We finish the inside walls of hotels and flats with our own crews, and want a self-driving robot that sprays putty and sands it.
We will run the machines on our own sites and repair them ourselves.

1. We need 100 machines a year.
2. It must coat and sand every height from 350 mm to 2.8 m above the floor.
3. It must sand at least 60 m² an hour in one pass. The pressing force must be steady and settable from 25 to 75 N, and the machine must bear 85 N.
4. It must carry at least 15 L of ready-mixed putty.
5. Sanding dust must be caught at the wall and filtered to class M. We must be able to take out the collected dust without tools.
6. It must work for 4 hours without a mains lead.
7. It must pass doorways 900 mm wide and 2.0 m high, ride in a lift car 1.1 m wide and 1.4 m deep, and weigh no more than 600 kg.
8. It must cross sills of 15 mm and climb ramps of 8°. It must hold there with the power off, and stay upright on such a slope in any working position.
9. Our other tools, up to 10 kg, have an ISO 9409-1-50-4-M6 mount and must fit too.
10. Other trades work on the same floor. The machine must show where it is working and stop when someone comes close. Stop functions must meet PL d of ISO 13849-1.
11. If its main supply fails, we must be able to free it from the wall and move it away.
12. Dust and wet putty get everywhere on site, so moving parts must be kept clean. One fitter with hand tools must be able to change any drive, electronic unit or wearing part on site.

The designer's answer:

**What the rooms ask**

1. **Load cases.** A 225 mm disc must have its centre anywhere from 0.46 to 2.69 m up. I take a 10° ramp for margin: 600 kg × 9.81 × sin 10° = 1.02 kN. The arm must carry 10 kg at full stretch, and the disc takes 85 N.

**Covering 2.8 m of wall from a machine that fits a door**

2. **A lift carries a six-axis arm.** With a fixed shoulder, 1.2 m of links would have to reach 1.11 m up and down. That leaves √(1.2² − 1.11²) = 0.46 m outward, hardly enough to clear the nose and move sideways. Longer links would overload the shoulder (decision 8). With the lift, the shoulder axis travels from 1.19 to 2.39 m.

3. **The lift is nested.** On a single fixed column, the top guide block would stand at 2.19 m, above the door. Here a screw raises a middle column by 600 mm, and two 08B chains move the carriage twice as far. The tower stays at 1,750 mm. Every guide block keeps at least 13 mm of spare rail at both ends of the travel.

4. **Lift drive.** About 56 kg on the carriage counts twice, and the 32 kg column once: (112 + 32) × 9.81 = 1.4 kN at the nut, against 2.5 kN rated. The 10 mm lead turns this into 2.2 N m. A 3.2 N m brake sits on the screw itself, so it holds the arm even without the belt. The upper chain carries the carriage, about 0.55 kN, and breaks at 18 kN.

**Gripping the floor without rocking**

5. **Two driven wheels in the middle, four castors at the corners.** The base turns within a radius of 0.61 m. Driven wheels at one end, in the castors' place, would sweep 0.94 m. Six wheels need suspension, because the middle pair must move 33 mm at a ramp's foot or crest. Each driven wheel has a swing arm 240 mm long with ±8° of travel.

6. **Wheel load and torque.** Each spring gives 67 mm × 45.7 N/mm × 110/240 = 1.4 kN at the wheel, and the unit's own weight makes it about 1.6 kN. The ramp then needs a friction of 1.02/3.2 = 0.32 and 51 N m a wheel, against 75 rated. Tail first, the pull takes 70/240 of itself, 0.30 kN, off the driven wheels, which raises the friction to 1.02/2.9 = 0.35. The brakes hold 1.3 × 40 = 52 N m each.

7. **Locking dampers.** The driven wheels carry 3.2 of the machine's 4.7 kN. With their springs free, they leave only 1.5 kN on the castors to resist rocking. The dampers lock the swing arms except while the base rolls, so the whole weight steadies it.

**Sizing the arm from the shoulder outward**

8. **Links of 650 and 550 mm, with three joint sizes.** All are hollow strain wave joints with spring brakes.

| Joint | Static demand on a level floor | Rated |
|---|---|---|
| J1 | 85 N × 1.22 m = 104 N m | 281 |
| J2 | 10 kg × 9.81 × 1.31 m = 129 N m with the tool straight ahead; about 282 with the arm's weight | 281 |
| J3 | 10 kg × 9.81 × 0.66 m = 65 N m; about 120 with the forearm | 140 |
| J4 | 85 N × 0.148 m + head weight, about 30 N m | 38 |
| J5 | 7 kg head × 9.81 × about 0.25 m = 17 N m with its axis level | 38 |
| J6 | disc's peak torque 6 N m, gun's weight 1.5 N m | 38 |

   J2 has no margin at full stretch, even with the payload's centre at the flange. A larger joint there would add weight to the lift and width at the shoulder, so I leave this choice to the buyer. At 120°/s, 281 N m is 590 W, which a 750 W motor gives through 80% efficiency. J2's brake holds 3.2 × 120 = 384 N m.

9. **Arm structure.** The upper tube is 6061-T6, 80 outside and 72 inside at its waist. Static bending there stays below 282,000/17,300 = 16 MPa. Joint housings are castings with 6 mm walls round the motor.

**Pressing evenly on an uneven wall**

10. **A sprung float and gimbal behind the disc.** With a rigid head, the arm would have to correct every hollow itself. Two springs of 1.27 N/mm give 20 to 84 N over 25 mm, so a 5 mm hollow changes the force by 13 N. The gimbal allows ±8°. A force sensor tells the arm where to stand. The disc needs about 85 × 0.4 × 0.075 = 2.6 N m, against 3 rated.

11. **One head for both jobs.** The spray gun sits beside the float and is plugged for sanding. For spraying, a 150 mm lance puts the tip 77 mm ahead of the brush as drawn, and 67 mm with the float at its outer stop.

**Keeping putty and dust in their places**

12. **Putty.** An HDPE hopper hangs in the low deck and floods the pump's inlet, which lies lower. It holds 15 L in its straight part and 4 L in its cone, 19 L to the deck line. It lifts out for washing, and a tap outside the nose drains it.

13. **Dust.** A guard with a brush ring feeds a 40 mm hose, a 16 L bag and a class M cartridge. The bag slides out in a drawer through a 270 × 340 hatch with four wing screws.

14. **Seals.** Brushes close the lift's slots, felt wipes its cover at the roof, lip seals close the joints, and a cloth sleeve covers the arm.

**Power, leads and stopping**

15. **Supply.** Two 48 V, 60 Ah packs hold 5.76 kWh. At an average of 1.4 kW they last 4.1 h.

16. **Leads.** Arm power and signals run through 12 mm tubes in the joints. The suction and spray hoses don't fit there, so they hang in a loop and follow the arm outside.

17. **People.** Two corner scanners look out through a slot all round the base. They, the stop button and the door switches feed a PL d safety controller. It cuts the spray valve, brakes the disc, ramps the drives down, then removes torque. Projectors draw red lines on the floor. A rescue battery opens one brake group at a time.

**Making 100 a year**

- **Chassis:** laser-cut plate and sawn tube in S235, welded. The pivot holes are reamed in line afterwards, as welding moves them.
- **Cabinet:** 1.5 mm steel skins, laser-cut, bent and welded, with relieved corners on the folded trays. No panel needs a press tool of its own.
- **Lift:** milled 6061 plate and bar. The uprights get rail seats and 3 mm shoulders, which set the rails straight.
- **Joint housings:** 600 a year in three sizes, sand-cast in A356 round one core, then bored. From solid, most of each block would become chips.
- **Cans, flanges, shafts and arm tubes:** turned.
- **Disc guard and head housing:** printed PA12, since 100 of each don't justify a mould.
- **Hopper:** rotationally moulded, 4 mm wall. **Lamp lenses:** 400 a year, injection moulded with draft and drawn along the corner's diagonal.
- **Bought:** motors, reducers, gearboxes, rails, screw, castors, batteries, pump, blower, gun, sensors and controls other than the IO and driver boards.

**Assembly and service**

1. Weld the chassis; fit wheel units, batteries, castors, skirts, floor plate and scanners.
2. Build the lift on a bench and bolt it down; add electrics, extractor and pump.
3. Lower the cabinet over them and screw it down through the doors; fit the hopper.
4. Run the carriage on, link and tension the chains, fit the lift's cover and brushes.
5. Build each joint's motor, reducer and brake as a cartridge; join the arm from its foot outward.
6. Fit head, sleeve and hoses; calibrate on a trial wall.

The cabinet's electronics stand behind the end doors, and each joint's driver board lies under its cap. Batteries slide out of the ends once a skirt is off. A wheel unit comes out downward. With its wheel off it is 204 mm high, and its hangers end 44 mm above the floor, so the machine must rise by 170 mm. Behind the skirts, four 30 mm tubes under the deck's sides, 260 mm up, take jack and stand side by side. Even if two stands carried the whole machine, 130 mm from the castors' legs, a tube by itself would bear 2,400 × 130/2,500 = 125 MPa, about half of what S235 yields at. The service kit holds a bottle jack with blocks, chocks for the castors, four stands that adjust from 300 to 430 mm, and clamps that hold a wheel spring's 67 × 45.7 = 3.1 kN before the pins are drawn. With the lift down and the arm folded in, the corners rise in turn by 40 mm at most: 170 mm at once on one side would lean the machine by 170/(355 + 272) = 0.27, or 15°. A joint unscrews from its neighbours, and the lift belt comes off underneath its pulleys.

**Check against the brief**

- **Volume:** the processes above suit 100 a year, but the output isn't shown: assembly hours, capacity and cost have to be worked out.
- **Height:** met for sanding. At the bottom the wrist hangs 0.58 m below the lowered shoulder; at the top it stands 0.45 m above the raised one. There its sleeve reaches 2.92 m, so under a lower ceiling the wrist must turn over, which is to be tested. To coat the top, the gun, 142 mm below the disc's centre, must turn upward, which brings it to 2.83 m; its hose's way there has to be worked out.
- **60 m²/h:** to be tested. Lanes of 0.2 m at 0.2 m/s give 144 m²/h before turns and moves.
- **Force:** the range of 25 to 75 N is met, with 20 to 84 N. Its steadiness isn't shown: a 5 mm hollow changes the force by 13 N until the arm follows, and at 25 N the float meets its outer stop after 2 mm, so the disc leaves the wall. Softer springs with more travel, or a fast enough arm, have to be worked out and then tested. Bearing 85 N is within the joints' ratings as long as the elbow stays bent; the whole head is to be tested.
- **Putty:** met, 19 L.
- **Dust:** tool-free removal met. Class M holds for bag and cartridge; the whole machine is to be tested.
- **4 hours:** missed with aged packs. New ones last 4.1 h, which is to be tested, but at 80% capacity they last 5.76 × 0.8/1.4 = 3.3 h, and 4 h take 1.4 × 4/0.8 = 7.0 kWh. Four packs of 37.5 Ah (7.2 kWh) must replace the two, and their room in the chassis has to be worked out. They leave only 3% to spare, so the average of 1.4 kW must be measured before their size is fixed.
- **Doorway and lift car:** the body meets them at about 800 wide, 1,070 long and 1,766 high. With the arm straight ahead, the bare shoulder stands 55 mm outside the body, so the arm must fold inward. That pose is to be tested.
- **Mass:** met at an estimated 483 kg; a heavier build of about 520 kg would still pass, even with 16 kg more of batteries.
- **Ramp and sill:** torque and brakes suffice, as 8° takes 41 N m a wheel against 75 and 52, but grip needs a friction of up to 0.35, so a safe hold on a ramp with wet putty is missed. What has to be worked out is a castor with brakes on wheel and swivel that close on slip or power loss, and that the rescue battery opens together with the wheels'. This lowers the need for holding to tan 10° = 0.18, but climbing still needs up to 0.35; both are to be tested with wet putty. If the wheels slip, stiffer springs must load them more. At a 15 mm sill, both driven wheels together need √(100² − 85²)/85 = 0.62 from a standstill, so a run-up or a slanting approach has to be worked out. For stability, the worst pose is the raised arm stretched over the side, where the wheels stand at most about 300 mm from the middle. It must be calculated from the masses, and the controller must bar any pose that fails. Sill crossing and stability are then to be tested.
- **Other tools:** the mount fits. 10 kg is missed at full stretch: by about 1 N m with the tool straight ahead and its centre at the flange, by 1 N m more for every 10 mm that it lies ahead, and by some 10 N m more with the wrist bent to its furthest reach. Bending the elbow relieves J2, but not J3 while the forearm is level: with the wrist bent and the tool's centre 100 mm ahead, J3 bears about 120 + 10 + 10 = 140 N m, its whole rating. It must be checked for each tool. Question to the buyer: is carrying 10 kg with a bent elbow enough, or must J2 get a larger joint?
- **Other trades:** red lines mark the floor on three sides. Stopping when someone comes close is missed: the scanners see one level only, and their fields alone keep hands from disc and arm. Once that is mended, stopping and PL d are to be tested as a whole. The fields must reach past the arm by its stopping path, a person's reach and 1.6 m for each second of stopping, as people walk on meanwhile; whether the scanners see that far is to be checked. A safety switch on the float must stop the disc off the wall. Its place has to be worked out, and so has a delay in which the arm can follow a hollow, as at 25 N the float stands only (25 − 20)/2.54 = 2 mm from its outer stop.
- **Supply failure:** brake release met, but J2, J3 and J4 drop once freed, so the arm must be held up first; a prop for it isn't in the model yet. Pushing the base through 40:1 gearboxes, with its dampers locked, is to be tested.
- **Cleanliness and repair by one fitter:** to be tested, and with it raising the machine by its tubes and clamping the wheel springs. Changing a battery alone is missed, as each weighs 32 kg, which is heavy for one person; the four smaller ones would weigh about 20 kg each. Changing the ball screw is open too: it goes in from below, before the lift is bolted down and the cabinet lowered over it, so a way out on site must be found.

**Wet ramps and reaching hands**

The model that follows has no castor brakes, no switch on the float and only the two large packs. These changes and the scanners' reach hold up release, as do the float's travel, the gun hose's way at the top, the sill, stability, the arm's prop, the ball screw's way out and the buyer's answer on J2.

design.py (build123d, millimetres) builds the pieces and their assembly, and ends with product, the parts list, where each made piece names the folder of its shop programs. Its other words: bodies: what moves as one, the first standing still; joins: how the copies of a body hold; joints: a tree, each at 0 in the pose drawn; stops: copies that meet at the end of a range; loops: pins that close a linkage; couples: gears, screws, belts and cables; rolls: how it runs on the floor; springs: their two ends; cables: drawn only; order: each copy with the way it comes from, and how far; show: about six seconds of the product at work; along: threaded on before the wire is fixed; bends: pressed aside as the other moves; yearly: how many are made in a year; spec: the ratings, loads, sizes and flows of such a product; drives: what moves each axis; tools: tool points with their payload; tolerances: datums, sizes and fits that matter, by piece. Part 1 of 7:

FILE: design.py
"""Wall spraying and sanding robot: wheeled base, cabinet, two-stage lift, sleeved six-axis arm and floating sanding head."""

import functools
import math
from bisect import bisect
from collections import defaultdict
from itertools import accumulate
from typing import NamedTuple

from build123d import *


# ================================================================ Standards
PITCH = {3: 0.5, 4: 0.7, 5: 0.8, 6: 1.0, 8: 1.25, 10: 1.5, 12: 1.0}  # ISO 261 coarse; M12 fine, as on sensors
CLEARANCE = {3: 3.4, 4: 4.5, 5: 5.5, 6: 6.6, 8: 9, 10: 11, 12: 13.5}  # ISO 273 medium
CAP_HEAD = {3: 5.5, 4: 7, 5: 8.5, 6: 10, 8: 13, 10: 16, 12: 18}  # ISO 4762
HEX_KEY = {3: 2.5, 4: 3, 5: 4, 6: 5, 8: 6, 10: 8, 12: 10}
BUTTON_HEAD = {4: 7.6, 5: 9.5, 6: 10.5}  # ISO 7380
SUNK_HEAD = 2.24  # ISO 10642, times the thread
LEAD_IN, BOARD_T = 0.5, 1.6
EDGE_BREAK = 0.3  # on laser-cut edges that a hand meets
TIGHT, DOWEL_HOLE, SHAFT_SEAT, BORE_SEAT = 0.04, 5.97, 0.01, 0.02  # press fits; bearing seats m5 and G6: only the inner ring is tight
X, Y, Z = Vector(1, 0, 0), Vector(0, 1, 0), Vector(0, 0, 1)
BOTH = (-1, 1)
CUT = Mode.SUBTRACT
ORANGE, BLACK, CLOTH_ORANGE = "#dc5a1e paint", "black paint", "#e0703c fabric"
STEEL, SHEET_STEEL, ALUMINIUM, ALUMINIUM_SHEET, STAINLESS = "mild steel S235", "steel DC01", "aluminium 6061-T6", "aluminium 5052-H32", "stainless steel 304"

# ================================================================ Sizes: base
HALF_L, HALF_W, CORNER = 500, 390, 65
SKIRT_Z, SKIRT_T, SEAM = (40, 300), 2, 1.5
ARCH_HALF, ARCH_RISE = 215, 102
ARCH_SCREW_X, ARCH_SCREW_Z = 35, 165
SKIRT_CLIP_Y, SKIRT_PLAY = 180, 0.5
LINER_X, LINER_Y, LINER_CUT = 420, 315, 90
DECK_Z, FLOOR_Z = (290, 298), (360, 370)
FLOOR, DECK_T = FLOOR_Z[1], DECK_Z[1] - DECK_Z[0]
CABLE_WAY, LEAD_HOLE, TRIM_T, KERB_H = (365, 418, -15, 58), 50, 2, 15
WEB_Y, WEB_T, WEB_X, TRAY_Z = 155, 6, 480, (64, 68)
BATTERY_HALF, BATTERY_H, BATTERY_STEP, BATTERY_EAR_T = (195, 145), 175, (120, 50), 3
BATTERY_X, BATTERY_SCREW_Y, BATTERY_SCREWS_Z = WEB_X - BATTERY_HALF[0], 178, (90, 170)
BATTERY_PLUG = Vector(385, 60, 220)  # where the leads enter it
CASTOR_X, CASTOR_Y, CASTOR_H, CASTOR_D, CASTOR_TRAIL, PAD_T = 380, 272, 155, 125, 40, 10
CASTOR_BOLTS = (-30, 30), (-40, 40)  # EN 12532 plate, 80 x 60
CASTOR_PAD_HALF = 47, 57
JACK_X, JACK_Y, JACK_L = 280, 355, 260  # tubes for jack and stand, beside the castors and clear of the swing pins' way out
WHEEL_D, WHEEL_W, TRACK = 200, 60, 600
SWING_Y, SWING_T, SWING_DEG, SWING_PLAY, HANGER_T = 242.5, 15, 8, 0.5, 10  # the wheels drop 33, as at the foot of a 10 degree ramp
PIVOT_X, PIVOT_Z, STOP_Z, PIN_D = -240, 70, 210, 20  # a low pivot far from the axle: the pull changes the wheel's load by 0.29 of itself
EAR_HALF, HANGER_HALF, BRACE_Z = 44, 82, 175
BOSS_D, BOSS_L, BUSH_COLLAR, KEEPER_Z, KEEPER_T = 36, 86, 2, 21.5, 3
SPRING_X, SEAT_Z, SEAT_T, SEAT_H = -130, 115, 6, 17
DAMPER_X, DAMPER_Z, DAMPER_EYE, DAMPER_PIN_D, DAMPER_COLLAR = -76, (62, 265), 14, 16, 13
DAMPER_STAND = DAMPER_COLLAR + DAMPER_EYE / 2 + 0.2  # from the face that carries a pin to the damper's middle
DAMPER_Y = SWING_Y - SWING_T / 2 - DAMPER_STAND
SERVO_FACE, SERVO_PILOT, SERVO_CIRCLE, SERVO_SHAFT, SERVO_REACH, SERVO_L = 80, 70, 90, 19, 35, 160  # 80 mm servo flange
GEARBOX_CIRCLE, HUB_CIRCLE, HUB_FACE, MOTOR_LEAD_Y = 105, 56, 62, 100
POSTS = [(s * x, s * y) for s in BOTH for x, y in ((370, 270), (30, 275), (-360, 170), (70, 40))]
SCANNER_X, SCANNER_Y, SCANNER_BOLT = HALF_L - CORNER, HALF_W - CORNER, 36

# ================================================================ Sizes: cabinet
SKIN, TUBE, SILL_T, SILL_W, SILL_SCREW_IN = 1.5, 30, 6, 46, 37
LOW_TOP, SHOULDER_TOP, TOWER_TOP = 885, 1275, 1750
NOSE_X, TOWER_X, TOWER_Y, TOWER_EDGE, ROOF_EDGE = -185, -15, 75, 15, 40
PANEL_X, PANEL_Z = 100, 1582
COVER_X, COVER_Y, COVER_Z = 295, -220, (355, 495)
LAMP_X, LAMP_Y, LAMP_Z, LAMP_H, LENS_RIM = 379, -293, 470, 24, 2
RECESS_X, RECESS_Z, RECESS_DEPTH = (75, 380), (1221, 1334), 40
ISOLATOR_X, STOP_BUTTON_X, RESET_X = 125, 242, 330
SOUNDER_AT, RANGER_X, RANGER_Z = (-345, 806), (-374, 242), 396
NOSE_RANGER_Y, NOSE_RANGER_Z = 200, 420  # a pair that gives the wall's distance and angle
CHARGE_AT = (-128, 760)
VENTS, VENT_HALF, VENT_ROWS, MAT_T = [(-330, 580), (240, 1135)], 90, range(-40, 41, 16), 10  # on the far side
PANEL_HOLE, KEY_NOTCH = 22.4, (3.2, 13)  # IEC 60947-5-1, 22 mm
POCKET_Y, POCKET_Z, POCKET_DEPTH = (-55, 35), (990, 1117), 70
PROJECTOR_X, PROJECTOR_Y = -92, 350
DOORS = {"Side": ((-149, 266), (428, 848), 220, 636), "Upper": ((20, -300), (1295, 1706), -244, 1510), "Lower": ((220, -150), (397, 1222), -97, 810)}  # hinge and latch edge, heights, latch
DOORS["Far"] = (-70, 345), (428, 848), 299, 640  # the side door's twin, before the dust box
DOOR_GAP, DOOR_DEPTH, HINGE_IN, JAMB_DEPTH, JAMB_LAP, LUG_T = 3, 20, 11, 27, 12, 5
JAMB_T, DOOR_FOAM, SWITCH_SCREWS = 3, 10, (-15, 5)  # the door's edge squeezes the foam by 30%
SIDE_SILL, END_SILL = (-425, 345), (-255, 315)
SIDE_SILL_SCREWS, END_SILL_SCREWS = (-300, -100, 150), (-100, 170)  # driven from above, through the doors
LEAD_Y, LEAD_Z = 30, {"hose": 1545, "spray": 1600, "signal": 1637, "tool": 1674, "arm": 1711}  # where the leads leave the tower
SERVICE_Y, SERVICE_Z, SERVICE_LAP = (-270, 270), (540, 820), 25  # the way to pump and front scanner
ANTENNA_AT = (452, 5)
RELEASE_X, RELEASE_Z = 440, (1380, 1440)  # the brake release's button and selector, above the shoulder
BRUSH_ROOT, BRUSH_SCREW_Y, BRUSH_SCREWS_Z, BRUSH_BACK_T = 95, 112, (915, 1180, 1450, 1715), 2  # from the slot's middle

# ================================================================ Sizes: lift, about its own middle plane
LIFT_Y, LIFT_RANGE, SLOT_HALF, ROOF_GAP = -160, (-140, 460), 75, 5
PLATE_T, CHEEK_T, BACK_T = 20, 15, 10
FOOT_TOP = FLOOR + PLATE_T
CHEEK_X, CHEEK_Y, COLUMN_TOP = (35, 200), 140, 1620
FOOT_BOLTS, CHEEK_BOLTS_X = ((50, 180, 315), (-168, 168)), (55, 117.5, 180)
BACK_SCREWS_Z = range(430, 1600, 230)
MAST_X, MAST_Y, MAST_W, MAST_Z = (60, 120), 80, 40, (825, 1765)
MAST_MID, MAST_L = sum(MAST_X) / 2, MAST_Z[1] - MAST_Z[0]
RAIL_W, RAIL_H, RAIL_HOLES, RAIL_SHOULDER = 23, 22, range(50, 900, 60), 3  # size 25 profile rail
BLOCK_H, BLOCK_BOLT, BLOCK_THREAD = 40, 17.5, 8
FIXED_BLOCKS_Z, CARRIAGE_BLOCKS_Z = (1340, 1570), (1065, 1230)
CARRIAGE_Z, CARRIAGE_HALF, NECK_HALF, WAIST_HALF, GUSSET_H = (1020, 1275), 108, 70, 50, 70  # the gussets clear the low deck while the lower buffers give
GUSSET_Y, GUSSET_BOLTS_X, GUSSET_BOLTS_Z, BRACKET_BOLTS_Y = 42, (-40, -100, -170, -240), (1218, 1239, 1260), (-58, -20, 20, 58)
SCREW_X, SCREW_LEAD, NUT_CIRCLE, SUPPORT_CIRCLE = 162, 10, 51, 70
LIFT_MOTOR_X, SPACER_L, MOTOR_PLATE_T, MOTOR_POSTS = 283, 52, 10, (40, 58)
SUPPORT_POST_L, SUPPORT_POSTS, SCREW_END, BELT_TAKE_UP = 72, (26, 58), 18, 3
PULLEY_Z, PULLEY_TEETH, BELT_PITCH = (416, 440), (24, 48), 5  # both pulleys overhang, so the belt comes off underneath while the mast rests on its buffers
BUFFER_L, BUFFER_Y, SHELF_T, SHELF_BOLTS_Y = 50, 48, 25, (-52, -22, 22, 52)
LIFT_BRAKE_L, LIFT_BRAKE_CIRCLE, SCREW_TOP, SCREW_FLAT = 19, 63, 14, 5.5
BRAKE_LEAD_Y, LEAD_CLIP_H, LEAD_CLIPS_Z = 60, 25, (1225, 1315)  # the brake's lead leaves above the shelf, and comes down behind the column
END_WASHER_T, HOOD_SCREWS, HEAD_DEPTH = 3, ((72, 108), (-48, 48)), 7
HOOD_X, HOOD_HALF, HOOD_T, SHROUD_T, SHROUD_Z, SHROUD_SLOT = (-9, 123), 163, 3, 2, (1155, 1785), 85  # the cover that rides on the mast, outside the cheeks
MAST_BACK_SCREWS, ANCHOR_SLOT, SHORT_BRISTLES = (40, 350, 590, 900), (15, 1645), 25
COLLAR_Z, WIPER_H = COLUMN_TOP + 5, 10
CHAIN_X, CHAIN_PITCH, SPROCKET_IN, SPROCKET_R, CHAIN_EYE, DRAWN_LINKS = 80, 12.7, 56, 30.5, 29, 2  # 08B, 15 teeth
ANCHOR_H, ANCHOR_W, ANCHOR_LUG, ANCHOR_BOLT_Z, TAKE_UP, CHAIN_NUT = 66, 20, 10, 15, 14, 6.8  # each of the four tension bolts takes up 14: 3.5% of the loop
FIXED_ANCHOR_Z, CARRIAGE_ANCHOR_Z = 1450, 1140
PANEL_POSTS = (-115, 115), (670, 1150, 1580)

# ================================================================ Sizes: extractor and spray equipment
DUST_AT, DUST_HALF, DUST_H = (165, 195), (150, 120), 650
HATCH_Z, HATCH_HALF, HATCH_T = 268, (135, 170), 3  # the way for bag and filter, behind the far door
BLOWER_AT, INLET_AT, BAG_HALF, BAG_H = Vector(-24, 8), Vector(85, -90), (120, 110), 325
DRAWER_Z, DRAWER_H, DRAWER_T, RUNNER_X = 100, 190, 2, 85  # the bag slides out level in its drawer, over the sill and under the filter
BAG_Z = DRAWER_Z + DRAWER_T
SPOUT_Z, SPOUT_L, BAG_STEP = BAG_Z + BAG_H - 45, 60, (25, 85)  # the inlet's spout looks at the hatch
HOPPER_AT, HOPPER_HALF, HOPPER_CORNER, HOPPER_WALL, HOPPER_COLLAR = (-348, 185), (125, 170), 90, 4, (14, 20)
HOPPER_CONE_Z, SPIGOT_D, SPIGOT_L, LID_T, LID_TAB = (520, 670), 46, 34, 2, (40, 12)
PUMP_AT, PUMP_HALF, PUMP_INLET, PUMP_PORTS_Y = (-258, -170), (160, 105), Vector(-90, 145, 60), 92
DRAIN_Y, DRAIN_REACH, TAP_THREAD, TAP_TAIL, TAP_AXIS, TAP_BORE = 145, 60, 48, 45, 34, 30  # the tap stands outside the nose, over a bucket
PUTTY_HOSE_D, SPRAY_HOSE_D, RETURN_Y, LANCE_AT = 48, 13, (-24, 66), (-60, -300)

# ================================================================ Sizes: arm
J1_X, ARM_FOOT_H, ARM_FOOT_CIRCLE = -225, 54, 170
UPPER_ARM, FOREARM = 650, 550
J1_DEG, UPPER_ARM_DEG, FOREARM_DEG, J5_DEG = 13, -7.5, 110, 13
JOINT_GAP, COLLAR, CAST_WALL, CAST_BLEND, CAP_H, CAP_SPIGOT = 1, 6, 6, 3, 12, 12
ELBOW_Z, ELBOW_X = 56, 70
WIRE_TUBE, WIRE_BORE, TUBE_FOOT, ENCODER_L, BOARD_POST = 15, 12, -6, 10, 4
BRAKE_PILOT, ENCODER_PILOT, PILOT_L, PILOT_PLAY, BRAKE_BORE = 46, 42, 1.5, 0.03, 35  # they centre the brake on the can, and the encoder on the brake
DRIVE_PIN, DRIVE_PIN_Z, DRIVE_PIN_R = 3, 8, (8.5, 14.5)  # turns the brake's sliding hub
BOARD_CIRCLE, BOARD_POSTS_DEG, BOARD_BORE, ENCODER_SCREWS_DEG = 52, (60, 150, 300), 14, 30
BOARD = Plane((0, 0, 0), -Y, Z)  # the driver board's axes in its joint
BRIDGE_AT, BRIDGE_HALF, BRIDGE_H, BRIDGE_SCREW, GAP_PAD = (-5, 17), (13.5, 4), 26.9, 8, 3  # heat bridge from the board's switches to the cap
WAVE_ROOM, WAVE_T = 0.8, 0.25  # behind the rotor's sliding bearing
SHIELD_RELIEF = 0.6  # running gap between the wave generator and the bearing shield
BRAKE_PLUG, ENCODER_PLUG, CAN_PLUGS = (22, -21), (0, -28), ((-25, -12.5), (24.5, -12.5))  # on both driver boards
NOTCH_DEG, NOTCH_R, NOTCH_D, ARM_CABLE_D = -60, 37.5, 11, 13  # the notch lets the leads of brake and encoder through the board
TOOL_FACE, TOOL_CIRCLE, TOOL_PILOT = 26, 50, 31.5  # ISO 9409-1-50-4-M6


class Socket(NamedTuple):
    """A bore that takes a spigot, with radial countersunk screws."""
    d: float
    depth: float
    count: int
    m: int
    screw: int


class Driver(NamedTuple):
    """One size of driver board. Its flat, where the leads pass, lies toward its y."""
    d: float
    flat: float
    bus_x: float  # the terminal of plus; that of minus lies opposite
    phases: tuple  # where the motor's leads end


class Joint(NamedTuple):
    """One size of joint. z runs from the housing's front rim to its cap, and the side socket looks along x."""
    size: int
    ratio: int
    barrel: float
    length: float
    port_z: float
    port_x: float
    socket: Socket
    gear: float  # the reducer's flange
    gear_z: tuple
    nose: float
    bolts: tuple  # count, circle, thread, length
    output: float
    output_bolts: tuple
    stator: float
    air_gap: float
    stack: float
    watts: int
    brake: float  # N m: more than the load, less than the reducer's peak
    brake_l: float
    core: float  # each of the motor's three leads
    grams: tuple  # reducer, stator, brake, rotor
    driver: Driver

    can = property(lambda j: j.stator + 7)
    seat_z = property(lambda j: j.gear_z[1] + 4)
    web_z = property(lambda j: j.seat_z + 2 * j.bolts[2] + 2)
    stator_z = property(lambda j: j.gear_z[1] + 16)
    wall_z = property(lambda j: j.stator_z + j.stack + 3)
    brake_z = property(lambda j: j.wall_z + 9)
    brake_circle = property(lambda j: min(j.stator - 2, 76))
    encoder_z = property(lambda j: j.brake_z + j.brake_l)
    lead_hole = property(lambda j: math.ceil(3 * j.core + 0.5))
    lead_z = property(lambda j: j.stator_z + j.stack + j.lead_hole / 2 + 0.3)
    winding_r = property(lambda j: (j.stator + j.air_gap) / 4)
    lead_deg = property(lambda j: 180 / j.bolts[0])
    board_z = property(lambda j: j.encoder_z + ENCODER_L + BOARD_POST)


WIDE, NARROW = Socket(90, 18, 8, 6, 16), Socket(66, 14, 6, 5, 12)
MAIN_DRIVER, WRIST_DRIVER = Driver(100, 42, 38, ((-16, 30), (-5, 30), (6, 30))), Driver(72, 31, 28, ((-7, 27), (-4, 27), (-1, 27)))
# The reducers are cup-type units with output bearing, 62, 52 and 45 long
LARGE = Joint(32, 120, 148, 176, 118, 96, WIDE, 138, (52, 64), 113, (12, 125, 6, 30), 84, (8, 64, 8, 30), 100, 62, 30, 750, 3.2, 18, 2.8, (3200, 1000, 620, 480), MAIN_DRIVER)
MIDDLE = Joint(25, 100, 122, 164, 106, 81, WIDE, 107, (44, 54), 86, (10, 96, 5, 25), 66, (8, 52, 6, 25), 76, 48, 28, 500, 1.8, 18, 2.4, (1500, 540, 560, 230), MAIN_DRIVER)
SMALL = Joint(17, 100, 92, 145, 86, 61, NARROW, 79, (39, 47), 62, (8, 71, 4, 20), 46, (6, 35, 5, 20), 56, 38, 20, 150, 0.5, 14, 1.6, (680, 190, 220, 70), WRIST_DRIVER)

# ================================================================ Sizes: head; z from the tool flange to the wall, y up
SENSOR_L, TOOL_PLATE_T, SENSOR_CIRCLE = 25, 6, 68
FLOAT_Z, FLOAT_RANGE, ROD_Y, ROD_D, ROD_FOOT_T = (76, 91), (-15, 10), 57.5, 12, 3
BUSHING_D, BUSHING_L, BUSHING_FLANGE, BUSHING_CIRCLE = 21, 57, 6, 32  # LMK12LUU
FLOAT_BUFFER_X = 54.5  # the motor's tail meets these buffers, and the bushings, at the gimbal's limits
GIMBAL_Z, GIMBAL_DEG, RING_HALF, CUP_D, FORK_T = 180, 8, 62, 100, 8
MOTOR_FACE, GUARD_Z, PAD_Z = 193, (205, 240), (232, 254)
GUARD_D, PAD_D, HOSE_D, HOSE_WRAP_D, WALL_SENSOR_DEG, SENSOR_LUG_T = 250, 225, 40, 45, 45, 11
DISC_MOTOR_CIRCLE, GUARD_CIRCLE, SUCTION_AT = 62, 90, (-69, -69)
JUNCTION_AT, JUNCTION_HALF = Vector(-34, -46), (12, 18)
DISC_MOTOR_D, DISC_LEAD_DEG, DISC_LEAD_Z, DISC_LOOP = 76, 120, 134, 42  # the motor's lead enters between two air ways, from a loop that takes up float and gimbal
RANGE_LUGS, RANGE_LUG_Z, RANGE_TILT, RANGE_LEAD_Z = ((17, 107), (-41, 118)), 76, 15, 47  # direction and radius of the two sensors that square the head to the wall
HEAD_SEAM_Z, HEAD_BOSS_AT, HEAD_BOSS_D, HEAD_VENTS_Y = 115, (-38, 144), 46, range(-24, 25, 12)
HOSE_LOOP, CLIP_AT, CLIP_FOOT = 84, Vector(-70, 110), 50  # the clip stands on the arm bracket
# The suction hose from the shoulder: body, toward the wall, along the shoulder's axis, up
HOSE_WAY = [("upper arm", -102, 146, 320), ("upper arm", -132, 146, 470), ("upper arm", -180, 124, 610), ("upper arm", -164, 116, 696), ("upper arm", -112, 110, 738), ("upper arm", -40, 84, 742), ("forearm", 22, 10, 700), ("forearm", 72, -42, 622),
            ("forearm", 180, -38, 550), ("forearm", 243, -55, 440), ("forearm", 247, -55, 320), ("forearm", 248, -48, 180), ("forearm", 283, -20, 25), ("forearm", 390, 10, -46), ("forearm", 515, 5, 45)]
GUN_Y, GUN_L, GUN_LEAD_Z, HOUSING_SCREWS = -142, 150, 130, [(x, y) for x in (-58, 58) for y in (-40, 40)]
LANCE_L = 150

# ================================================================ Sizes: sleeve
# Rows: place along the link, the two edges, height of the outer and of the inner half, fullness, depth of the folds
CLOTH, CUFF = 1, 2
UPPER_SLEEVE = [(-97, -30, 30, 26, 40, 2.2, 0), (-89, -55, 58, 58, 100, 2.6, 3), (-66, -76, 82, 78, 152, 3.2, 6), (-22, -88, 102, 83, 160, 3.6, 10), (20, -88, 90, 83, 160, 3.8, 10),
                (70, -80, 88, 76, 144, 3.2, 11), (135, -68, 74, 66, 66, 2.4, 11), (185, -58, 56, 55, 51, 2.1, 7), (235, -51, 51, 50, 42, 2, 0), (290, -54, 53, 52, 48, 2, 8), (430, -52, 52, 51, 48, 2, 8),
                (490, -51, 51, 50, 42, 2, 0), (535, -60, 54, 56, 58, 2.3, 6), (590, -70, 68, 74, 132, 3.2, 9), (650, -71, 71, 84, 142, 4, 8), (698, -61, 60, 78, 128, 3.4, 4), (717, -42, 42, 60, 74, 2.6, 2), (725, -22, 22, 28, 36, 2.2, 0)]
FORE_SLEEVE = [(-68, -22, 22, 20, 24, 2.2, 0), (-60, -42, 42, 40, 58, 2.5, 2), (-40, -57, 57, 55, 88, 3.2, 4), (0, -62, 62, 60, 92, 3.6, 6), (50, -62, 62, 55, 86, 2.8, 8), (110, -60, 60, 52, 47, 2.2, 7), (200, -60, 58, 52, 44, 2, 8),
               (285, -43, 43, 42, 31, 2, 0), (350, -50, 50, 50, 41, 2, 5), (425, -54, 56, 56, 46, 2.3, 6), (500, -68, 70, 80, 88, 3.2, 8), (550, -70, 70, 85, 92, 3.4, 8), (592, -56, 56, 78, 86, 3, 5), (608, -40, 40, 54, 58, 2.5, 2), (615, -22, 22, 24, 24, 2.2, 0)]
WRIST_SLEEVE = [(0, -80, 80, 80, 56, 2.3, 4), (10, -80, 80, 79, 48, 2.3, 0), (50, -77, 77, 74, 80, 2.3, 9), (95, -68, 68, 64, 90, 2.4, 10), (132, -60, 60, 56, 76, 2.4, 8), (152, -54, 54, 52, 52, 2.3, 4), (163, -42, 42, 41, 40, 2.2, 1), (170, -24, 24, 23, 22, 2, 0)]
HAND_SLEEVE = [(0, -60, 60, 58, 52, 2, 3), (9, -58, 58, 56, 48, 2, 0), (46, -68, 68, 64, 84, 2.3, 7), (88, -78, 78, 74, 90, 2.3, 9), (128, -72, 72, 68, 84, 2.3, 10), (155, -52, 52, 50, 50, 2.2, 5), (166, -22, 22, 22, 20, 2, 0)]
SHOULDER_SLEEVE = [(0, -86, 86, 86, 82, 2, 2), (9, -80, 80, 80, 76, 2, 0), (71, -88, 88, 88, 122, 2.2, 6), (121, -94, 94, 92, 132, 2.2, 10), (171, -88, 88, 88, 120, 2.2, 8), (194, -72, 72, 72, 74, 2.1, 4), (204, -30, 30, 30, 30, 2, 0)]
BOOT = [(-50, -104, 104, 100, 150, 3.5, 4), (-22, -117, 117, 115, 160, 4, 7), (6, -119, 119, 117, 150, 4, 12), (26, -116, 116, 119, 98, 3.6, 12), (44, -112, 112, 118, 53, 3.2, 0), (53, -108, 108, 115, 57, 3, 4)]
ROSETTES, ROSETTE_R, ROSETTE_H, ROSETTE_FOLDS = (0, UPPER_ARM), 95, 9, 7  # the cloth is gathered over the caps of shoulder and elbow
UPPER_STRAPS, FORE_STRAP, WRIST_CUFF, BARREL_CUFF, BOOT_CUFF = (235, 490), 285, 10, 9, 44

# ================================================================ Features
pieces, in_work = {}, []


class Drilling(NamedTuple):
    """A hole from the point at; kind is clear, tap or ream; head is (diameter, depth) of a counterbore, or (diameter, 0) of a countersink."""
    at: tuple
    along: tuple
    d: float
    depth: float
    kind: str
    through: bool
    head: tuple

    @property
    def drill(self):
        return round(self.d - PITCH[self.d], 2) if self.kind == "tap" else round(self.d - 0.3, 1) if self.kind == "ream" else self.d

    @property
    def drilled(self):
        return self.depth + (0 if self.through or self.kind == "clear" else 2 * PITCH[self.d] if self.kind == "tap" else 1)


def piece(name, entry):
    """Enters a piece in the parts list, and keeps its holes, its turned section and its shape as cut for the shop."""
    def enter(function):
        @functools.cache
        def make():
            in_work.append(make)
            part = function()
            in_work.pop()
            threads = [{"male": False, "d": h.d, "pitch": PITCH[h.d], "from": h.at, "to": tuple(Vector(h.at) + Vector(h.along) * h.depth)} for h in make.holes if h.kind == "tap"]
            if threads:
                entry["threads"] = entry.get("threads", []) + threads
            return part
        make.name, make.entry, make.holes, make.profile, make.as_cut = name, entry, [], [], None
        pieces[name] = entry
        return make
    return enter


def made(name, material, finish, **more):
    return piece(name, {"folder": name.lower().replace(" ", "_"), "material": material, "finish": finish, **more})


def bought(name, what, finish, grams, **more):
    return piece(name, {"bought": what, "finish": finish, "grams": grams, **more})


def outline(points, plane=Plane.XY):
    """A sketch through corners (u, v), or (u, v, radius) where they are rounded."""
    with BuildSketch(plane) as sketch:
        area = sum(a[0] * b[1] - a[1] * b[0] for a, b in zip(points, [*points[1:], points[0]]))
        Polygon(*[p[:2] for p in points][::1 if area > 0 else -1], align=None)
        for p in points:
            if len(p) > 2 and p[2]:
                fillet(sketch.vertices().sort_by_distance((*p[:2], 0))[0], p[2])
    return sketch.sketch


def oblong(u0, u1, v0, v1, r=0):
    return [(u0, v0, r), (u1, v0, r), (u1, v1, r), (u0, v1, r)]


def prism(points, axis, start, end, mode=Mode.ADD):
    """Extrudes an outline along x (points are y, z), y (x, z) or z (x, y)."""
    plane, way = {"x": (Plane.YZ.offset(start), X), "y": (Plane.XZ.offset(-start), Y), "z": (Plane.XY.offset(start), Z)}[axis]
    extrude(outline(points, plane), amount=abs(end - start), dir=way * (1 if end > start else -1), mode=mode)


def block(x0, x1, y0, y1, z0, z1, r=0, mode=Mode.ADD):
    prism(oblong(x0, x1, y0, y1, r), "z", z0, z1, mode)


def boss(d, at, along, length, mode=Mode.ADD):
    with Locations(Plane(at, z_dir=along)):
        Cylinder(d / 2, length, align=(Align.CENTER, Align.CENTER, Align.MIN), mode=mode)


def turned(*corners, mode=Mode.ADD):
    """Revolves a half section about z, through corners (diameter, z) or (diameter, z, chamfer)."""
    plain, points = [Vector(c[0] / 2, c[1]) for c in corners], []
    for k, c in enumerate(corners):
        sides = (plain[k - 1], plain[(k + 1) % len(plain)])
        points += [plain[k] + (p - plain[k]).normalized() * c[2] for p in sides] if len(c) > 2 else [plain[k]]
    points = [(round(p.X, 4), round(p.Y, 4)) for p in points]
    if in_work and not in_work[-1].profile:
        in_work[-1].profile += points
    revolve(outline(points, Plane.XZ), Axis.Z, mode=mode)


def ring(bore, outside, z0, z1, edge=0):
    broken = (edge,) * bool(edge)
    turned((bore, z0, *broken * bool(bore)), (outside, z0, *broken), (outside, z1, *broken), (bore, z1, *broken * bool(bore)))


def holes(spots, along, d, depth, kind="clear", through=True, head=()):
    """Drills from each spot. Threads are drawn plain, at the major diameter."""
    rows = [Drilling(tuple(Vector(p)), tuple(Vector(along)), d, depth, kind, through, head) for p in spots]
    in_work[-1].holes += rows
    h = rows[0]
    mouth = [(d / 2, 0)] if not head else [(head[0] / 2, 0), (head[0] / 2, head[1]), (d / 2, head[1])] if head[1] else [(head[0] / 2, 0), (d / 2, (head[0] - d) / 2)]
    foot = [(0, depth)] if through or d > 17 else [(h.drill / 2, depth), (h.drill / 2, h.drilled)] * (h.drilled > depth) + [(0, h.drilled + (0.3 if kind == "clear" else 0.2) * h.drill)]
    cutter = revolve(outline([(0, 0), *mouth, (d / 2, depth), *foot], Plane.XZ), Axis.Z, mode=Mode.PRIVATE)
    with Locations(*[Plane(r.at, z_dir=r.along) for r in rows]):
        add(cutter, mode=CUT)


def tapped(spots, along, m, depth, through=False):
    holes(spots, along, m, depth, "tap", through)


def cleared(spots, along, m, depth, counterbore=0, sunk=False):
    holes(spots, along, CLEARANCE[m], depth, head=(CAP_HEAD[m] + 1.5, counterbore) if counterbore else (round(SUNK_HEAD * m, 2), 0) if sunk else ())


def spoke(angle):
    return Vector(math.cos(math.radians(angle)), math.sin(math.radians(angle)))


def circle_of(count, d, z, first=0):
    return [spoke(first + 360 * k / count) * (d / 2) + Z * z for k in range(count)]


def grid(xs, ys, zs):
    several = lambda v: v if hasattr(v, "__iter__") else [v]
    return [Vector(x, y, z) for x in several(xs) for y in several(ys) for z in several(zs)]


def about(middle, half):
    return middle - half, middle + half


def folded(line, t):
    """The section of a bent sheet. line runs along one skin with the metal to its left; a corner (u, v) has an inside radius of t, and (u, v, r) that outside radius."""
    p = [Vector(*c[:2]) for c in line]
    ways = [(b - a).normalized() for a, b in zip(p, p[1:])]
    near, far = [], []
    for k, c in enumerate(line):
        a, b = ways[max(k - 1, 0)], ways[min(k, len(ways) - 1)]
        q = p[k] + Z.cross(a + b) * (t / (1 + a.dot(b)))
        outer, turn = c[2] if len(c) > 2 else 2 * t, a.cross(b).Z
        radii = (0, 0) if abs(turn) < 1e-6 else (outer, outer - t) if turn > 0 else (outer - t, outer)
        near.append((*c[:2], radii[0]))
        far.append((q.X, q.Y, radii[1]))
    return near + far[::-1]


def tray(x0, x1, y0, y1, depth, t):
    """A sheet on z = 0 with four edges folded up, relieved at the corners."""
    relief = 2 * t + 0.3
    prism(folded([(x0, depth), (x0, 0), (x1, 0), (x1, depth)], t), "y", y0 + relief, y1 - relief)
    prism(folded([(y0, depth), (y0, 0), (y1, 0), (y1, depth)], t), "x", x0 + relief, x1 - relief)


def break_edges(sheet, t, bores=False):
    """Breaks the cut edges on both faces of a sheet. Round holes, which screws and fittings cover, are left out unless bores is set."""
    in_work[-1].as_cut, normals = sheet.part, defaultdict(list)
    for face in sheet.faces():
        for edge in face.edges():
            normals[edge].append(face.normal_at(edge @ 0.5))
    square = [edge for edge, n in normals.items() if abs(n[0].dot(n[-1])) < 0.5]
    chamfer([edge for edge in square if abs(edge.length - t) > 0.01 and (bores or not edge.is_closed)], EDGE_BREAK)


@functools.cache
def make_screw(kind, m, length):
    with BuildPart() as screw:
        shank = [(m, -length, m / 10), (0, -length)]
        if kind == "Cap":
            top, key = m, HEX_KEY[m]
            turned((0, top), (CAP_HEAD[m], top, m / 10), (CAP_HEAD[m], 0), (m, 0), *shank)
        elif kind == "Button":
            top, key = 0.55 * m, HEX_KEY[m] - 1
            revolve(outline([(0, top), (0.6 * m, top, 0.6 * m), (BUTTON_HEAD[m] / 2, m / 10), (BUTTON_HEAD[m] / 2, 0), (0, 0)], Plane.XZ), Axis.Z)
            turned((0, 0), (m, 0), *shank)
        else:
            top, key = 0, HEX_KEY[m] * 0.8
            turned((0, 0), (SUNK_HEAD * m, 0), (m, -(SUNK_HEAD - 1) * m / 2), *shank)
        with BuildSketch(Plane.XY.offset(top)):
            RegularPolygon(key / 2, 6, major_radius=False)
        extrude(amount=-0.45 * m, mode=CUT)
    return screw.part


# ================================================================ Chassis
DECK_LEADS = grid(0, about(0, MOTOR_LEAD_Y), DECK_Z[1]) + grid(about(0, BATTERY_PLUG.X), 0, DECK_Z[1])


def plan(inset):
    return oblong(inset - HALF_L, HALF_L - inset, inset - HALF_W, HALF_W - inset, CORNER - inset)


@made("Chassis deck", STEEL, BLACK)
def make_chassis_deck():
    with BuildPart() as deck:
        t = DECK_T
        prism(plan(SKIRT_T + 1), "z", *DECK_Z)
        for s in BOTH:
            block(*about(s * 235, 105), -125, 125, *DECK_Z, 25, CUT)
        for p in DECK_LEADS:
            boss(LEAD_HOLE, p, -Z, t, CUT)
        tapped([(x, y, DECK_Z[1]) for x, y in POSTS], -Z, 8, t, True)
        tapped(grid(SPRING_X, about(0, SWING_Y), DECK_Z[1]), -Z, 8, t, True)
    return deck.part


@made("Chassis web", STEEL, BLACK)
def make_chassis_web():
    with BuildPart() as web:
        low = TRAY_Z[0] - 8
        prism([(-WEB_X, low, 5), (-65, low, 5), (-65, 195, 20), (65, 195, 20), (65, low, 5), (WEB_X, low, 5), (WEB_X, DECK_Z[0]), (-WEB_X, DECK_Z[0])], "y", 0, WEB_T)
        for x in (-180, 180):
            prism(oblong(*about(x, 65), 115, 240, 25), "y", 0, WEB_T, CUT)
        break_edges(web, WEB_T)
    return web.part


@made("Battery tray", STEEL, BLACK)
def make_battery_tray():
    with BuildPart() as plate:
        block(*about(0, BATTERY_HALF[0]), -WEB_Y, WEB_Y, *TRAY_Z)
        block(-115, 115, -75, 75, *TRAY_Z, 25, CUT)
        break_edges(plate, TRAY_Z[1] - TRAY_Z[0])
    return plate.part


@made("Battery lug", STEEL, BLACK)
def make_battery_lug():
    with BuildPart() as lug:
        half = BATTERY_SCREW_Y - WEB_Y - WEB_T
        prism(oblong(-half, half, BATTERY_SCREWS_Z[0] - half, BATTERY_SCREWS_Z[1] + half), "x", WEB_X - DECK_T, WEB_X)
        tapped(grid(WEB_X, 0, BATTERY_SCREWS_Z), -X, 6, DECK_T, True)
    return lug.part


def square_tube(side, wall, length):
    with BuildPart() as tube:
        block(*about(0, side / 2), *about(0, side / 2), 0, length, wall + 1)
        block(*about(0, side / 2 - wall), *about(0, side / 2 - wall), 0, length, 1, CUT)
        holes([(side / 2, 0, length / 2)], -X, 5, wall)  # vent
    return tube.part


@made("Castor leg", STEEL, BLACK)
def make_castor_leg():
    return square_tube(50, 4, DECK_Z[0] - CASTOR_H - PAD_T)


@made("Castor pad", STEEL, BLACK)
def make_castor_pad():
    with BuildPart() as pad:  # reaches in to the web, which takes the knock of a step off the leg and the deck
        (x, y), web = CASTOR_PAD_HALF, WEB_Y + WEB_T - CASTOR_Y
        prism([(-x, web), (x, web), (x, y, 10), (-x, y, 10)], "z", 0, PAD_T)
        tapped(grid(*CASTOR_BOLTS, 0), Z, 10, PAD_T, True)
    return pad.part


@made("Jacking rail", STEEL, BLACK)
def make_jacking_rail():
    return square_tube(TUBE, 3, JACK_L)


@made("Hanger", STEEL, BLACK)
def make_hanger():
    with BuildPart() as hanger:
        side = [(26, PIVOT_Z - 26, 20), (26, PIVOT_Z + 30, 20), (HANGER_HALF, BRACE_Z - 5, 10), (HANGER_HALF, DECK_Z[0])]  # clear of the castor and the wheel
        prism(side + [(-c[0], *c[1:]) for c in side[::-1]], "y", *about(0, HANGER_T / 2))
        holes(grid(0, -HANGER_T / 2, (PIVOT_Z, STOP_Z)), Y, PIN_D, HANGER_T, "ream")
        tapped(grid(0, -HANGER_T / 2, (PIVOT_Z + KEEPER_Z, STOP_Z + KEEPER_Z)), Y, 8, HANGER_T, True)
    return hanger.part


@made("Hanger brace", STEEL, BLACK)
def make_hanger_brace():
    with BuildPart() as brace:
        prism(oblong(*about(0, PIN_L / 2 - HANGER_T), BRACE_Z, DECK_Z[0]), "x", 0, WEB_T)
    return brace.part


@made("Skirt tab", STEEL, BLACK)
def make_skirt_tab():
    with BuildPart() as tab:
        prism([(-55, ARCH_SCREW_Z - 15, 8), (55, ARCH_SCREW_Z - 15, 8), (55, DECK_Z[0]), (-55, DECK_Z[0])], "y", 0, DECK_T)
        tapped(grid(about(0, ARCH_SCREW_X), 0, ARCH_SCREW_Z), Y, 6, DECK_T, True)
    return tab.part


@made("Skirt clip", STEEL, BLACK)
def make_skirt_clip():
    with BuildPart() as clip:  # the skirt's top slides under two of these, and the screws over the arches keep it there
        prism([(LINER_X, -25), (LINER_X + 22, -15, 5), (LINER_X + 22, 15, 5), (LINER_X, 25)], "z", 0, 4)
    return clip.part


@made("Slot liner", SHEET_STEEL, BLACK)
def make_slot_liner():
    with BuildPart() as liner:
        line = [(SKIRT_T - LINER_X, -LINER_Y), (LINER_X - LINER_CUT, -LINER_Y), (LINER_X, LINER_CUT - LINER_Y), (LINER_X, LINER_Y)]
        prism(folded(line, SKIRT_T), "z", DECK_Z[1], FLOOR_Z[0] - 1)
    return liner.part


@made("Skirt", SHEET_STEEL, ORANGE)
def make_skirt():
    with BuildPart() as skirt:
        prism(folded([(SEAM, -HALF_W), (HALF_L, -HALF_W, CORNER), (HALF_L, HALF_W, CORNER), (SEAM, HALF_W)], SKIRT_T), "z", *SKIRT_Z)
        arch = (ARCH_HALF ** 2 + ARCH_RISE ** 2) / (2 * ARCH_RISE)
        boss(2 * arch, (0, -HALF_W, SKIRT_Z[0] + ARCH_RISE - arch), Y, 2 * HALF_W, CUT)
        for s in BOTH:
            holes([(ARCH_SCREW_X, s * HALF_W, ARCH_SCREW_Z)], Y * -s, 7.5, SKIRT_T)
        break_edges(skirt, SKIRT_T)
    return skirt.part


@made("Skirt top", SHEET_STEEL, ORANGE)
def make_skirt_top():
    with BuildPart() as top:
        x, y, z = LINER_X + 5, LINER_Y + 5, (DECK_Z[1], SKIRT_Z[1])
        prism(plan(SKIRT_T), "z", *z)
        block(-HALF_L, SEAM, -HALF_W, HALF_W, *z, mode=CUT)
        prism([(0, -y), (x - LINER_CUT, -y), (x, LINER_CUT - y), (x, y, 5), (0, y)], "z", *z, CUT)
    return top.part


@made("Slot post", ALUMINIUM, BLACK)
def make_slot_post():
    with BuildPart() as post:
        ring(CLEARANCE[8], 40, 0, FLOOR_Z[0] - DECK_Z[1], LEAD_IN)
    return post.part


def sill_screws(z):
    one_side = grid(SIDE_SILL_SCREWS, SILL_SCREW_IN - HALF_W, z) + grid(HALF_L - SILL_SCREW_IN, END_SILL_SCREWS, z)
    return [Vector(s * p.X, s * p.Y, z) for s in BOTH for p in one_side]


def feet(at, half, z):
    return grid(about(at[0], half[0] + 13), about(at[1], half[1] - 45), z)


@made("Floor plate", ALUMINIUM, "grey anodised aluminium")
def make_floor_plate():
    with BuildPart() as plate:
        t, inset = FLOOR - FLOOR_Z[0], SKIN + 1.5
        half = [(-HALF_L, -HALF_W, 45), (COVER_X - 2, -HALF_W), (COVER_X - 2, inset - HALF_W), (HALF_L - inset, inset - HALF_W, CORNER - inset), (HALF_L - inset, COVER_Y + 2), (HALF_L, COVER_Y + 2)]
        prism([(s * p[0], s * p[1], *p[2:]) for s in BOTH for p in half], "z", *FLOOR_Z)
        block(*CABLE_WAY, *FLOOR_Z, 8, CUT)
        for s in BOTH:
            boss(64, (s * SCANNER_X, -s * SCANNER_Y, FLOOR), -Z, t, CUT)
            tapped(grid(about(s * SCANNER_X, SCANNER_BOLT), about(-s * SCANNER_Y, SCANNER_BOLT), FLOOR), -Z, 5, t, True)
        cleared([(x, y, FLOOR) for x, y in POSTS], -Z, 8, t, sunk=True)
        tapped([p + Y * LIFT_Y for p in grid(*FOOT_BOLTS, FLOOR)], -Z, 8, t, True)
        tapped(sill_screws(FLOOR) + feet(DUST_AT, DUST_HALF, FLOOR) + feet(PUMP_AT, PUMP_HALF, FLOOR), -Z, 6, t, True)
        tapped([(*LANCE_AT, FLOOR)], -Z, 12, t, True)
        break_edges(plate, t)
    return plate.part


@bought("Edge trim", "self-adhesive rubber edge strip 25 x 2", "black rubber", 14, material="rubber")
def make_edge_trim():
    with BuildPart() as trim:  # stands up as a kerb, so that nothing spilt follows the leads to the batteries
        block(*CABLE_WAY, FLOOR_Z[0], FLOOR + KERB_H, 8)
        block(*(v - s * TRIM_T for v, s in zip(CABLE_WAY, BOTH * 2)), FLOOR_Z[0], FLOOR + KERB_H, 8 - TRIM_T, CUT)
    return trim.part


def grommet(wall):
    with BuildPart() as rubber:
        d = LEAD_HOLE
        turned((d - 8, -wall - 4), (d - 2, -wall - 4), (d + 1.5, -wall - 1), (d + 1.5, -wall), (d, -wall), (d, 0), (d + 12, 0), (d + 12, 4, 2), (d - 8, 4, 1))
    return rubber.part


@bought("Deck grommet", "rubber grommet 42 x 50 for 8 mm plate", "black rubber", 15, material="rubber")
def make_deck_grommet():
    return grommet(DECK_T)


# ================================================================ Wheel units
@made("Swing arm", STEEL, "zinc steel")
def make_swing_arm():
    with BuildPart() as arm:
        (front, back), (low, high), (rear, fore) = about(0, SWING_T / 2), about(WHEEL_D / 2, 66), about(PIVOT_X, EAR_HALF)
        prism([(PIVOT_X - 28, PIVOT_Z - 30, 20), (-45, low, 30), (66, low, 45), (66, high, 45), (-52, high, 30), (-84, SEAT_Z, 5), (fore, SEAT_Z, 15),
               (fore, STOP_Z + 28, 15), (rear, STOP_Z + 28, 15), (rear, STOP_Z - 35, 20), (PIVOT_X - 28, PIVOT_Z + 30, 20)], "y", front, back)
        with BuildSketch(Plane.XZ):
            with BuildLine(mode=Mode.PRIVATE):
                half = SWING_DEG - math.degrees(1 / (STOP_Z - PIVOT_Z))
                travel = CenterArc((PIVOT_X, PIVOT_Z), STOP_Z - PIVOT_Z, 90 - half, 2 * half)
            SlotArc(travel, PIN_D + 2)
        extrude(amount=SWING_T, both=True, mode=CUT)
        hub = Plane((0, front, WHEEL_D / 2), X, -Y)
        holes([hub.origin], Y, SERVO_PILOT, SWING_T, "ream")
        boss(BOSS_D + 0.2, (PIVOT_X, front, PIVOT_Z), Y, SWING_T, CUT)
        tapped([hub.from_local_coords(p) for p in circle_of(4, SERVO_CIRCLE, 0, 45) + circle_of(8, GEARBOX_CIRCLE, 0, 22.5)], Y, 6, SWING_T, True)
        tapped([(SPRING_X, 0, SEAT_Z)], -Z, 8, 16)
        tapped([(DAMPER_X, front, DAMPER_Z[0])], Y, 10, SWING_T, True)
        break_edges(arm, SWING_T)
    return arm.part


@made("Swing boss", STEEL, "zinc steel")
def make_swing_boss():
    with BuildPart() as sleeve:
        ring(PIN_D + 4, BOSS_D, *about(0, BOSS_L / 2), LEAD_IN)
    return sleeve.part


PIN_L = BOSS_L + 2 * (BUSH_COLLAR + SWING_PLAY + HANGER_T)  # over both hangers


@made("Swing pin", "steel C45", "blackened steel")
def make_swing_pin():
    with BuildPart() as pin:
        d, groove = PIN_D - 0.06, KEEPER_T + 0.3
        turned((0, -8), (d, -8, 1), (d, -groove), (PIN_D - 6, -groove), (PIN_D - 6, 0), (d, 0), (d, PIN_L + 1, 1), (0, PIN_L + 1))
    return pin.part


@bought("Pin washer", "washer DIN 440, 9 x 28 x 3", "zinc steel", 13, material=STEEL)
def make_pin_washer():
    with BuildPart() as washer:
        ring(CLEARANCE[8], 28, 0, KEEPER_T)
    return washer.part


@bought("Swing bush", "flanged sintered bronze bush 20 x 24 x 20", "bronze", 22, material="sintered bronze")
def make_swing_bush():
    with BuildPart() as bush:
        d, end = PIN_D + 4 + TIGHT, BUSH_COLLAR - 20
        turned((PIN_D, end), (d, end, LEAD_IN), (d, 0), (28, 0), (28, BUSH_COLLAR), (PIN_D, BUSH_COLLAR, LEAD_IN))
    return bush.part

@made("Spring seat", ALUMINIUM, "aluminium")
def make_spring_seat():
    with BuildPart() as seat:
        turned((CLEARANCE[8], 0), (72, 0, LEAD_IN), (72, SEAT_T, LEAD_IN), (48, SEAT_T), (48, SEAT_H, 2), (CLEARANCE[8], SEAT_H))
    return seat.part


SPRING_L = DECK_Z[0] - SEAT_Z - 2 * SEAT_T
WHEEL_SPRING = {"wire": 10, "outer": 70, "active_coils": 10, "free_length": SPRING_L + 67, "fitted_length": SPRING_L, "ends": "closed"}


def coil_spring(spring):
    with BuildPart() as coil:
        ring(spring["outer"] - 2 * spring["wire"], spring["outer"], 0, spring["fitted_length"])
    return coil.part


@made("Wheel spring", "spring steel", "blackened steel")
def make_wheel_spring():
    return coil_spring(WHEEL_SPRING)


DAMPER = "hydraulic locking damper, 50 stroke, holds 6 kN both ways; its valve is shut by a spring and opened by a 24 V 8 W solenoid"


def damper_eye():
    boss(28, Y * (-DAMPER_EYE / 2), Y, DAMPER_EYE)
    boss(DAMPER_PIN_D, Y * (-DAMPER_EYE / 2), Y, DAMPER_EYE, CUT)


@bought("Damper cylinder", DAMPER, BLACK, 650)
def make_damper_cylinder():
    with BuildPart() as cylinder:  # open only while the robot rolls; shut, it makes the swing arm rigid, so that the whole weight steadies the robot
        turned((0, -10), (13, -10), (13, -17), (34, -17, 2), (34, -150, 2), (14.05, -150), (14.05, -125), (26.05, -125), (26.05, -65), (0, -65))
        boss(24, Z * -36, X, 44)  # valve
        damper_eye()
    return cylinder.part


@bought("Damper rod", DAMPER, "chrome", 180)
def make_damper_rod():
    with BuildPart() as rod:
        low, high = about(DAMPER_Z[1] - DAMPER_Z[0] - 95, 5)
        turned((0, 10), (13, 10), (13, 16), (14, 16), (14, low), (26, low), (26, high), (0, high))
        damper_eye()
    return rod.part


@made("Damper pin", "steel C45", "blackened steel")
def make_damper_pin():
    with BuildPart() as pin:
        d, end = DAMPER_PIN_D - 0.06, 2 * DAMPER_STAND - DAMPER_COLLAR
        turned((10.2, 0), (28, 0, LEAD_IN), (28, DAMPER_COLLAR, LEAD_IN), (d, DAMPER_COLLAR), (d, end, LEAD_IN), (10.2, end))
    return pin.part


@piece("Damper washer", {"bought": "ISO7089 M10"})
def make_damper_washer():
    with BuildPart() as washer:
        ring(10.5, 20, 0, 2)
    return washer.part


@made("Damper lug", STEEL, BLACK)
def make_damper_lug():
    with BuildPart() as lug:
        prism([(-20, DAMPER_Z[1] - 18, 10), (20, DAMPER_Z[1] - 18, 10), (35, DECK_Z[0]), (-35, DECK_Z[0])], "y", *about(0, HANGER_T / 2))
        tapped([(0, -HANGER_T / 2, DAMPER_Z[1])], Y, 10, HANGER_T, True)
    return lug.part


SERVO = "servo motor 48 V 750 W, 2.4 N m, 3000 rpm, with multi-turn absolute encoder and 1.3 N m spring brake"  # 52 N m at a wheel: holds on 10 degrees, and doesn't pitch the robot


@bought("Servo motor", SERVO, "black paint", 2800)
def make_servo_motor():
    with BuildPart() as motor:
        side = about(0, SERVO_FACE / 2)
        block(*side, *side, -10, 0, 6)
        prism([(p.X, p.Y) for p in circle_of(8, 84, 0, 22.5)], "z", -SERVO_L, -10)
        boss(SERVO_PILOT - 0.04, (0, 0, 0), Z, 3)
        block(-20, 20, 36, 54, 5 - SERVO_L, 45 - SERVO_L, 3)  # power and encoder sockets
        boss(SERVO_SHAFT + 6, (0, 0, 3), -Z, 140, CUT)
        boss(48, (0, 0, -25), -Z, 60, CUT)
        cleared(circle_of(4, SERVO_CIRCLE, -10, 45), Z, 6, 10)
    return motor.part


def key(d, z0, z1, mode=Mode.ADD):
    """A DIN 6885 key, 6 x 6, on a shaft of d, or its way in a hub."""
    block(0, d / 2 + (2.5 if mode == Mode.ADD else 2.8), -3, 3, z0, z1, mode=mode)


@bought("Servo rotor", SERVO, "steel", 700)
def make_servo_rotor():
    with BuildPart() as rotor:
        d = SERVO_SHAFT + 5.95
        turned((0, -136.9), (d, -136.9), (d, -84.9), (47, -84.9), (47, -25.1), (d, -25.1), (d, 3), (SERVO_SHAFT, 3), (SERVO_SHAFT, SERVO_REACH, 1), (0, SERVO_REACH))
        key(SERVO_SHAFT, 12, 33)
        tapped([Z * SERVO_REACH], -Z, 6, 16)  # DIN 332-D
    return rotor.part


GEARBOX = "planetary wheel gearbox 40:1, 75 N m rated, 120 N m peak, two tapered roller bearings and lip seal"


@bought("Wheel gearbox", GEARBOX, "blackened steel", 2370)
def make_wheel_gearbox():
    with BuildPart() as case:
        turned((28, -4), (SERVO_PILOT - 0.04, -4, LEAD_IN), (SERVO_PILOT - 0.04, 0), (118, 0), (118, 10), (92, 10), (92, HUB_FACE - 4, 2), (72, HUB_FACE - 4), (72, 50), (80, 50), (80, 36), (34, 36), (34, -2.1), (28, -2.1))
        cleared(circle_of(8, GEARBOX_CIRCLE, 10, 22.5), -Z, 6, 10)
    return case.part


@bought("Gearbox hub", GEARBOX, "steel", 940)
def make_gearbox_hub():
    with BuildPart() as hub:
        turned((0, 36.1), (79.95, 36.1), (79.95, 49.9), (71.95, 49.9), (71.95, HUB_FACE), (39.95, HUB_FACE), (39.95, HUB_FACE + 6, 1), (0, HUB_FACE + 6))
        tapped(circle_of(6, HUB_CIRCLE, HUB_FACE), -Z, 8, 14)
    return hub.part


@bought("Gearbox sun", GEARBOX, "steel", 200)
def make_gearbox_sun():
    with BuildPart() as sun:
        turned((SERVO_SHAFT, -2, LEAD_IN), (33, -2), (33, 36), (0, 36), (0, 22), (SERVO_SHAFT, 22))
        key(SERVO_SHAFT, -3, 22, CUT)
    return sun.part


WHEEL, WHEEL_RIM = "drive wheel 200 x 60, polyurethane tyre on a cast iron centre, 500 kg", 170
WHEEL_SIDES = about(TRACK / 2 - SWING_Y - SWING_T / 2, WHEEL_W / 2)


@bought("Wheel centre", WHEEL, BLACK, 4150, material="cast iron")
def make_wheel_centre():
    with BuildPart() as centre:
        inner, outer = WHEEL_SIDES
        turned((40, HUB_FACE), (140, HUB_FACE, 4), (150, inner), (WHEEL_RIM, inner), (WHEEL_RIM, outer), (150, outer), (140, HUB_FACE + 8), (40, HUB_FACE + 8))
        cleared(circle_of(6, HUB_CIRCLE, HUB_FACE), Z, 8, 8)
    return centre.part


@bought("Drive wheel", WHEEL, "black rubber", 650)
def make_drive_wheel():
    with BuildPart() as tyre:
        inner, outer = WHEEL_SIDES
        turned((WHEEL_RIM, inner), (WHEEL_D, inner, 4), (WHEEL_D, outer, 4), (WHEEL_RIM, outer))
    return tyre.part


CASTOR = "swivel castor 125 x 40, polyurethane, ball bearings, 300 kg, plate 105 x 85"


@bought("Castor plate", CASTOR, "zinc steel", 450)
def make_castor_plate():
    with BuildPart() as plate:
        block(-42.5, 42.5, -52.5, 52.5, -6, 0, 10)
        turned((0, -6), (40, -6), (40, -14), (56, -14), (56, -20), (0, -20))
        cleared(grid(*CASTOR_BOLTS, 0), -Z, 10, 6)
    return plate.part


CASTOR_AXLE = Vector(CASTOR_TRAIL, 0, CASTOR_D / 2 - CASTOR_H)


@bought("Castor fork", CASTOR, "zinc steel", 750)
def make_castor_fork():
    with BuildPart() as fork:
        turned((40.1, -6.1), (76, -6.1, 3), (76, -26), (0, -26), (0, -20.1), (56.1, -20.1), (56.1, -13.9), (40.1, -13.9))
        for s in BOTH:
            prism([(-27, -25), (27, -25), (CASTOR_TRAIL + 20, CASTOR_AXLE.Z - 15, 10), (CASTOR_TRAIL - 15, CASTOR_AXLE.Z - 15, 10)], "y", s * 21, s * 26)
        boss(15, CASTOR_AXLE - Y * 30, Y, 60)
    return fork.part


@bought("Castor wheel", CASTOR, "dark grey rubber", 900)
def make_castor_wheel():
    with BuildPart() as wheel:
        side = [(15.1, 20.8), (36, 20.8), (40, 10), (92, 10), (98, 20), (CASTOR_D, 20, 4)]
        turned(*side, *[(c[0], -c[1], *c[2:]) for c in side[::-1]])
    return wheel.part


@bought("Battery", "LiFePO4 battery pack 48 V 60 Ah with BMS protection, thermistor, its own 80 A fuse, and a contactor on an enable loop", "dark grey paint", 32000)
def make_battery():
    with BuildPart() as pack:
        (end, half), step, plug = BATTERY_HALF, BATTERY_H - BATTERY_STEP[1], BATTERY_PLUG - Vector(BATTERY_X, 0, TRAY_Z[1])
        block(-end, end, -half, half, 0, BATTERY_H, 8)
        prism(oblong(*about(0, BATTERY_SCREW_Y + 12), 5, step - 5, 5), "x", end, end + BATTERY_EAR_T)  # front plate with rack ears
        block(end - BATTERY_STEP[0], end, -half, half, step, BATTERY_H, mode=CUT)
        block(*about(plug.X, 22), plug.Y, half - 5, step, plug.Z + 18, 4)  # keyed plug in its socket, in a hand's reach once the skirt is off
        block(end - 22, end + BATTERY_EAR_T, -55, 55, 60, 95, mode=CUT)  # grip
        cleared(grid(end, about(0, BATTERY_SCREW_Y), [z - TRAY_Z[1] for z in BATTERY_SCREWS_Z]), X, 6, BATTERY_EAR_T)
    return pack.part


@bought("Laser scanner", "safety laser scanner 24 V 4 W, 270 degrees, with switched field sets and Ethernet scan output", "black plastic", 650)
def make_laser_scanner():
    with BuildPart() as scanner:
        block(-43, 43, -43, 43, 0, 6, 8)
        block(-30, 30, -30, 30, 6, 45, 6)
        turned((0, 0), (62, 0), (62, -24), (54, -60, 3), (0, -60))
        cleared(grid(about(0, SCANNER_BOLT), about(0, SCANNER_BOLT), 6), -Z, 5, 6)
    return scanner.part
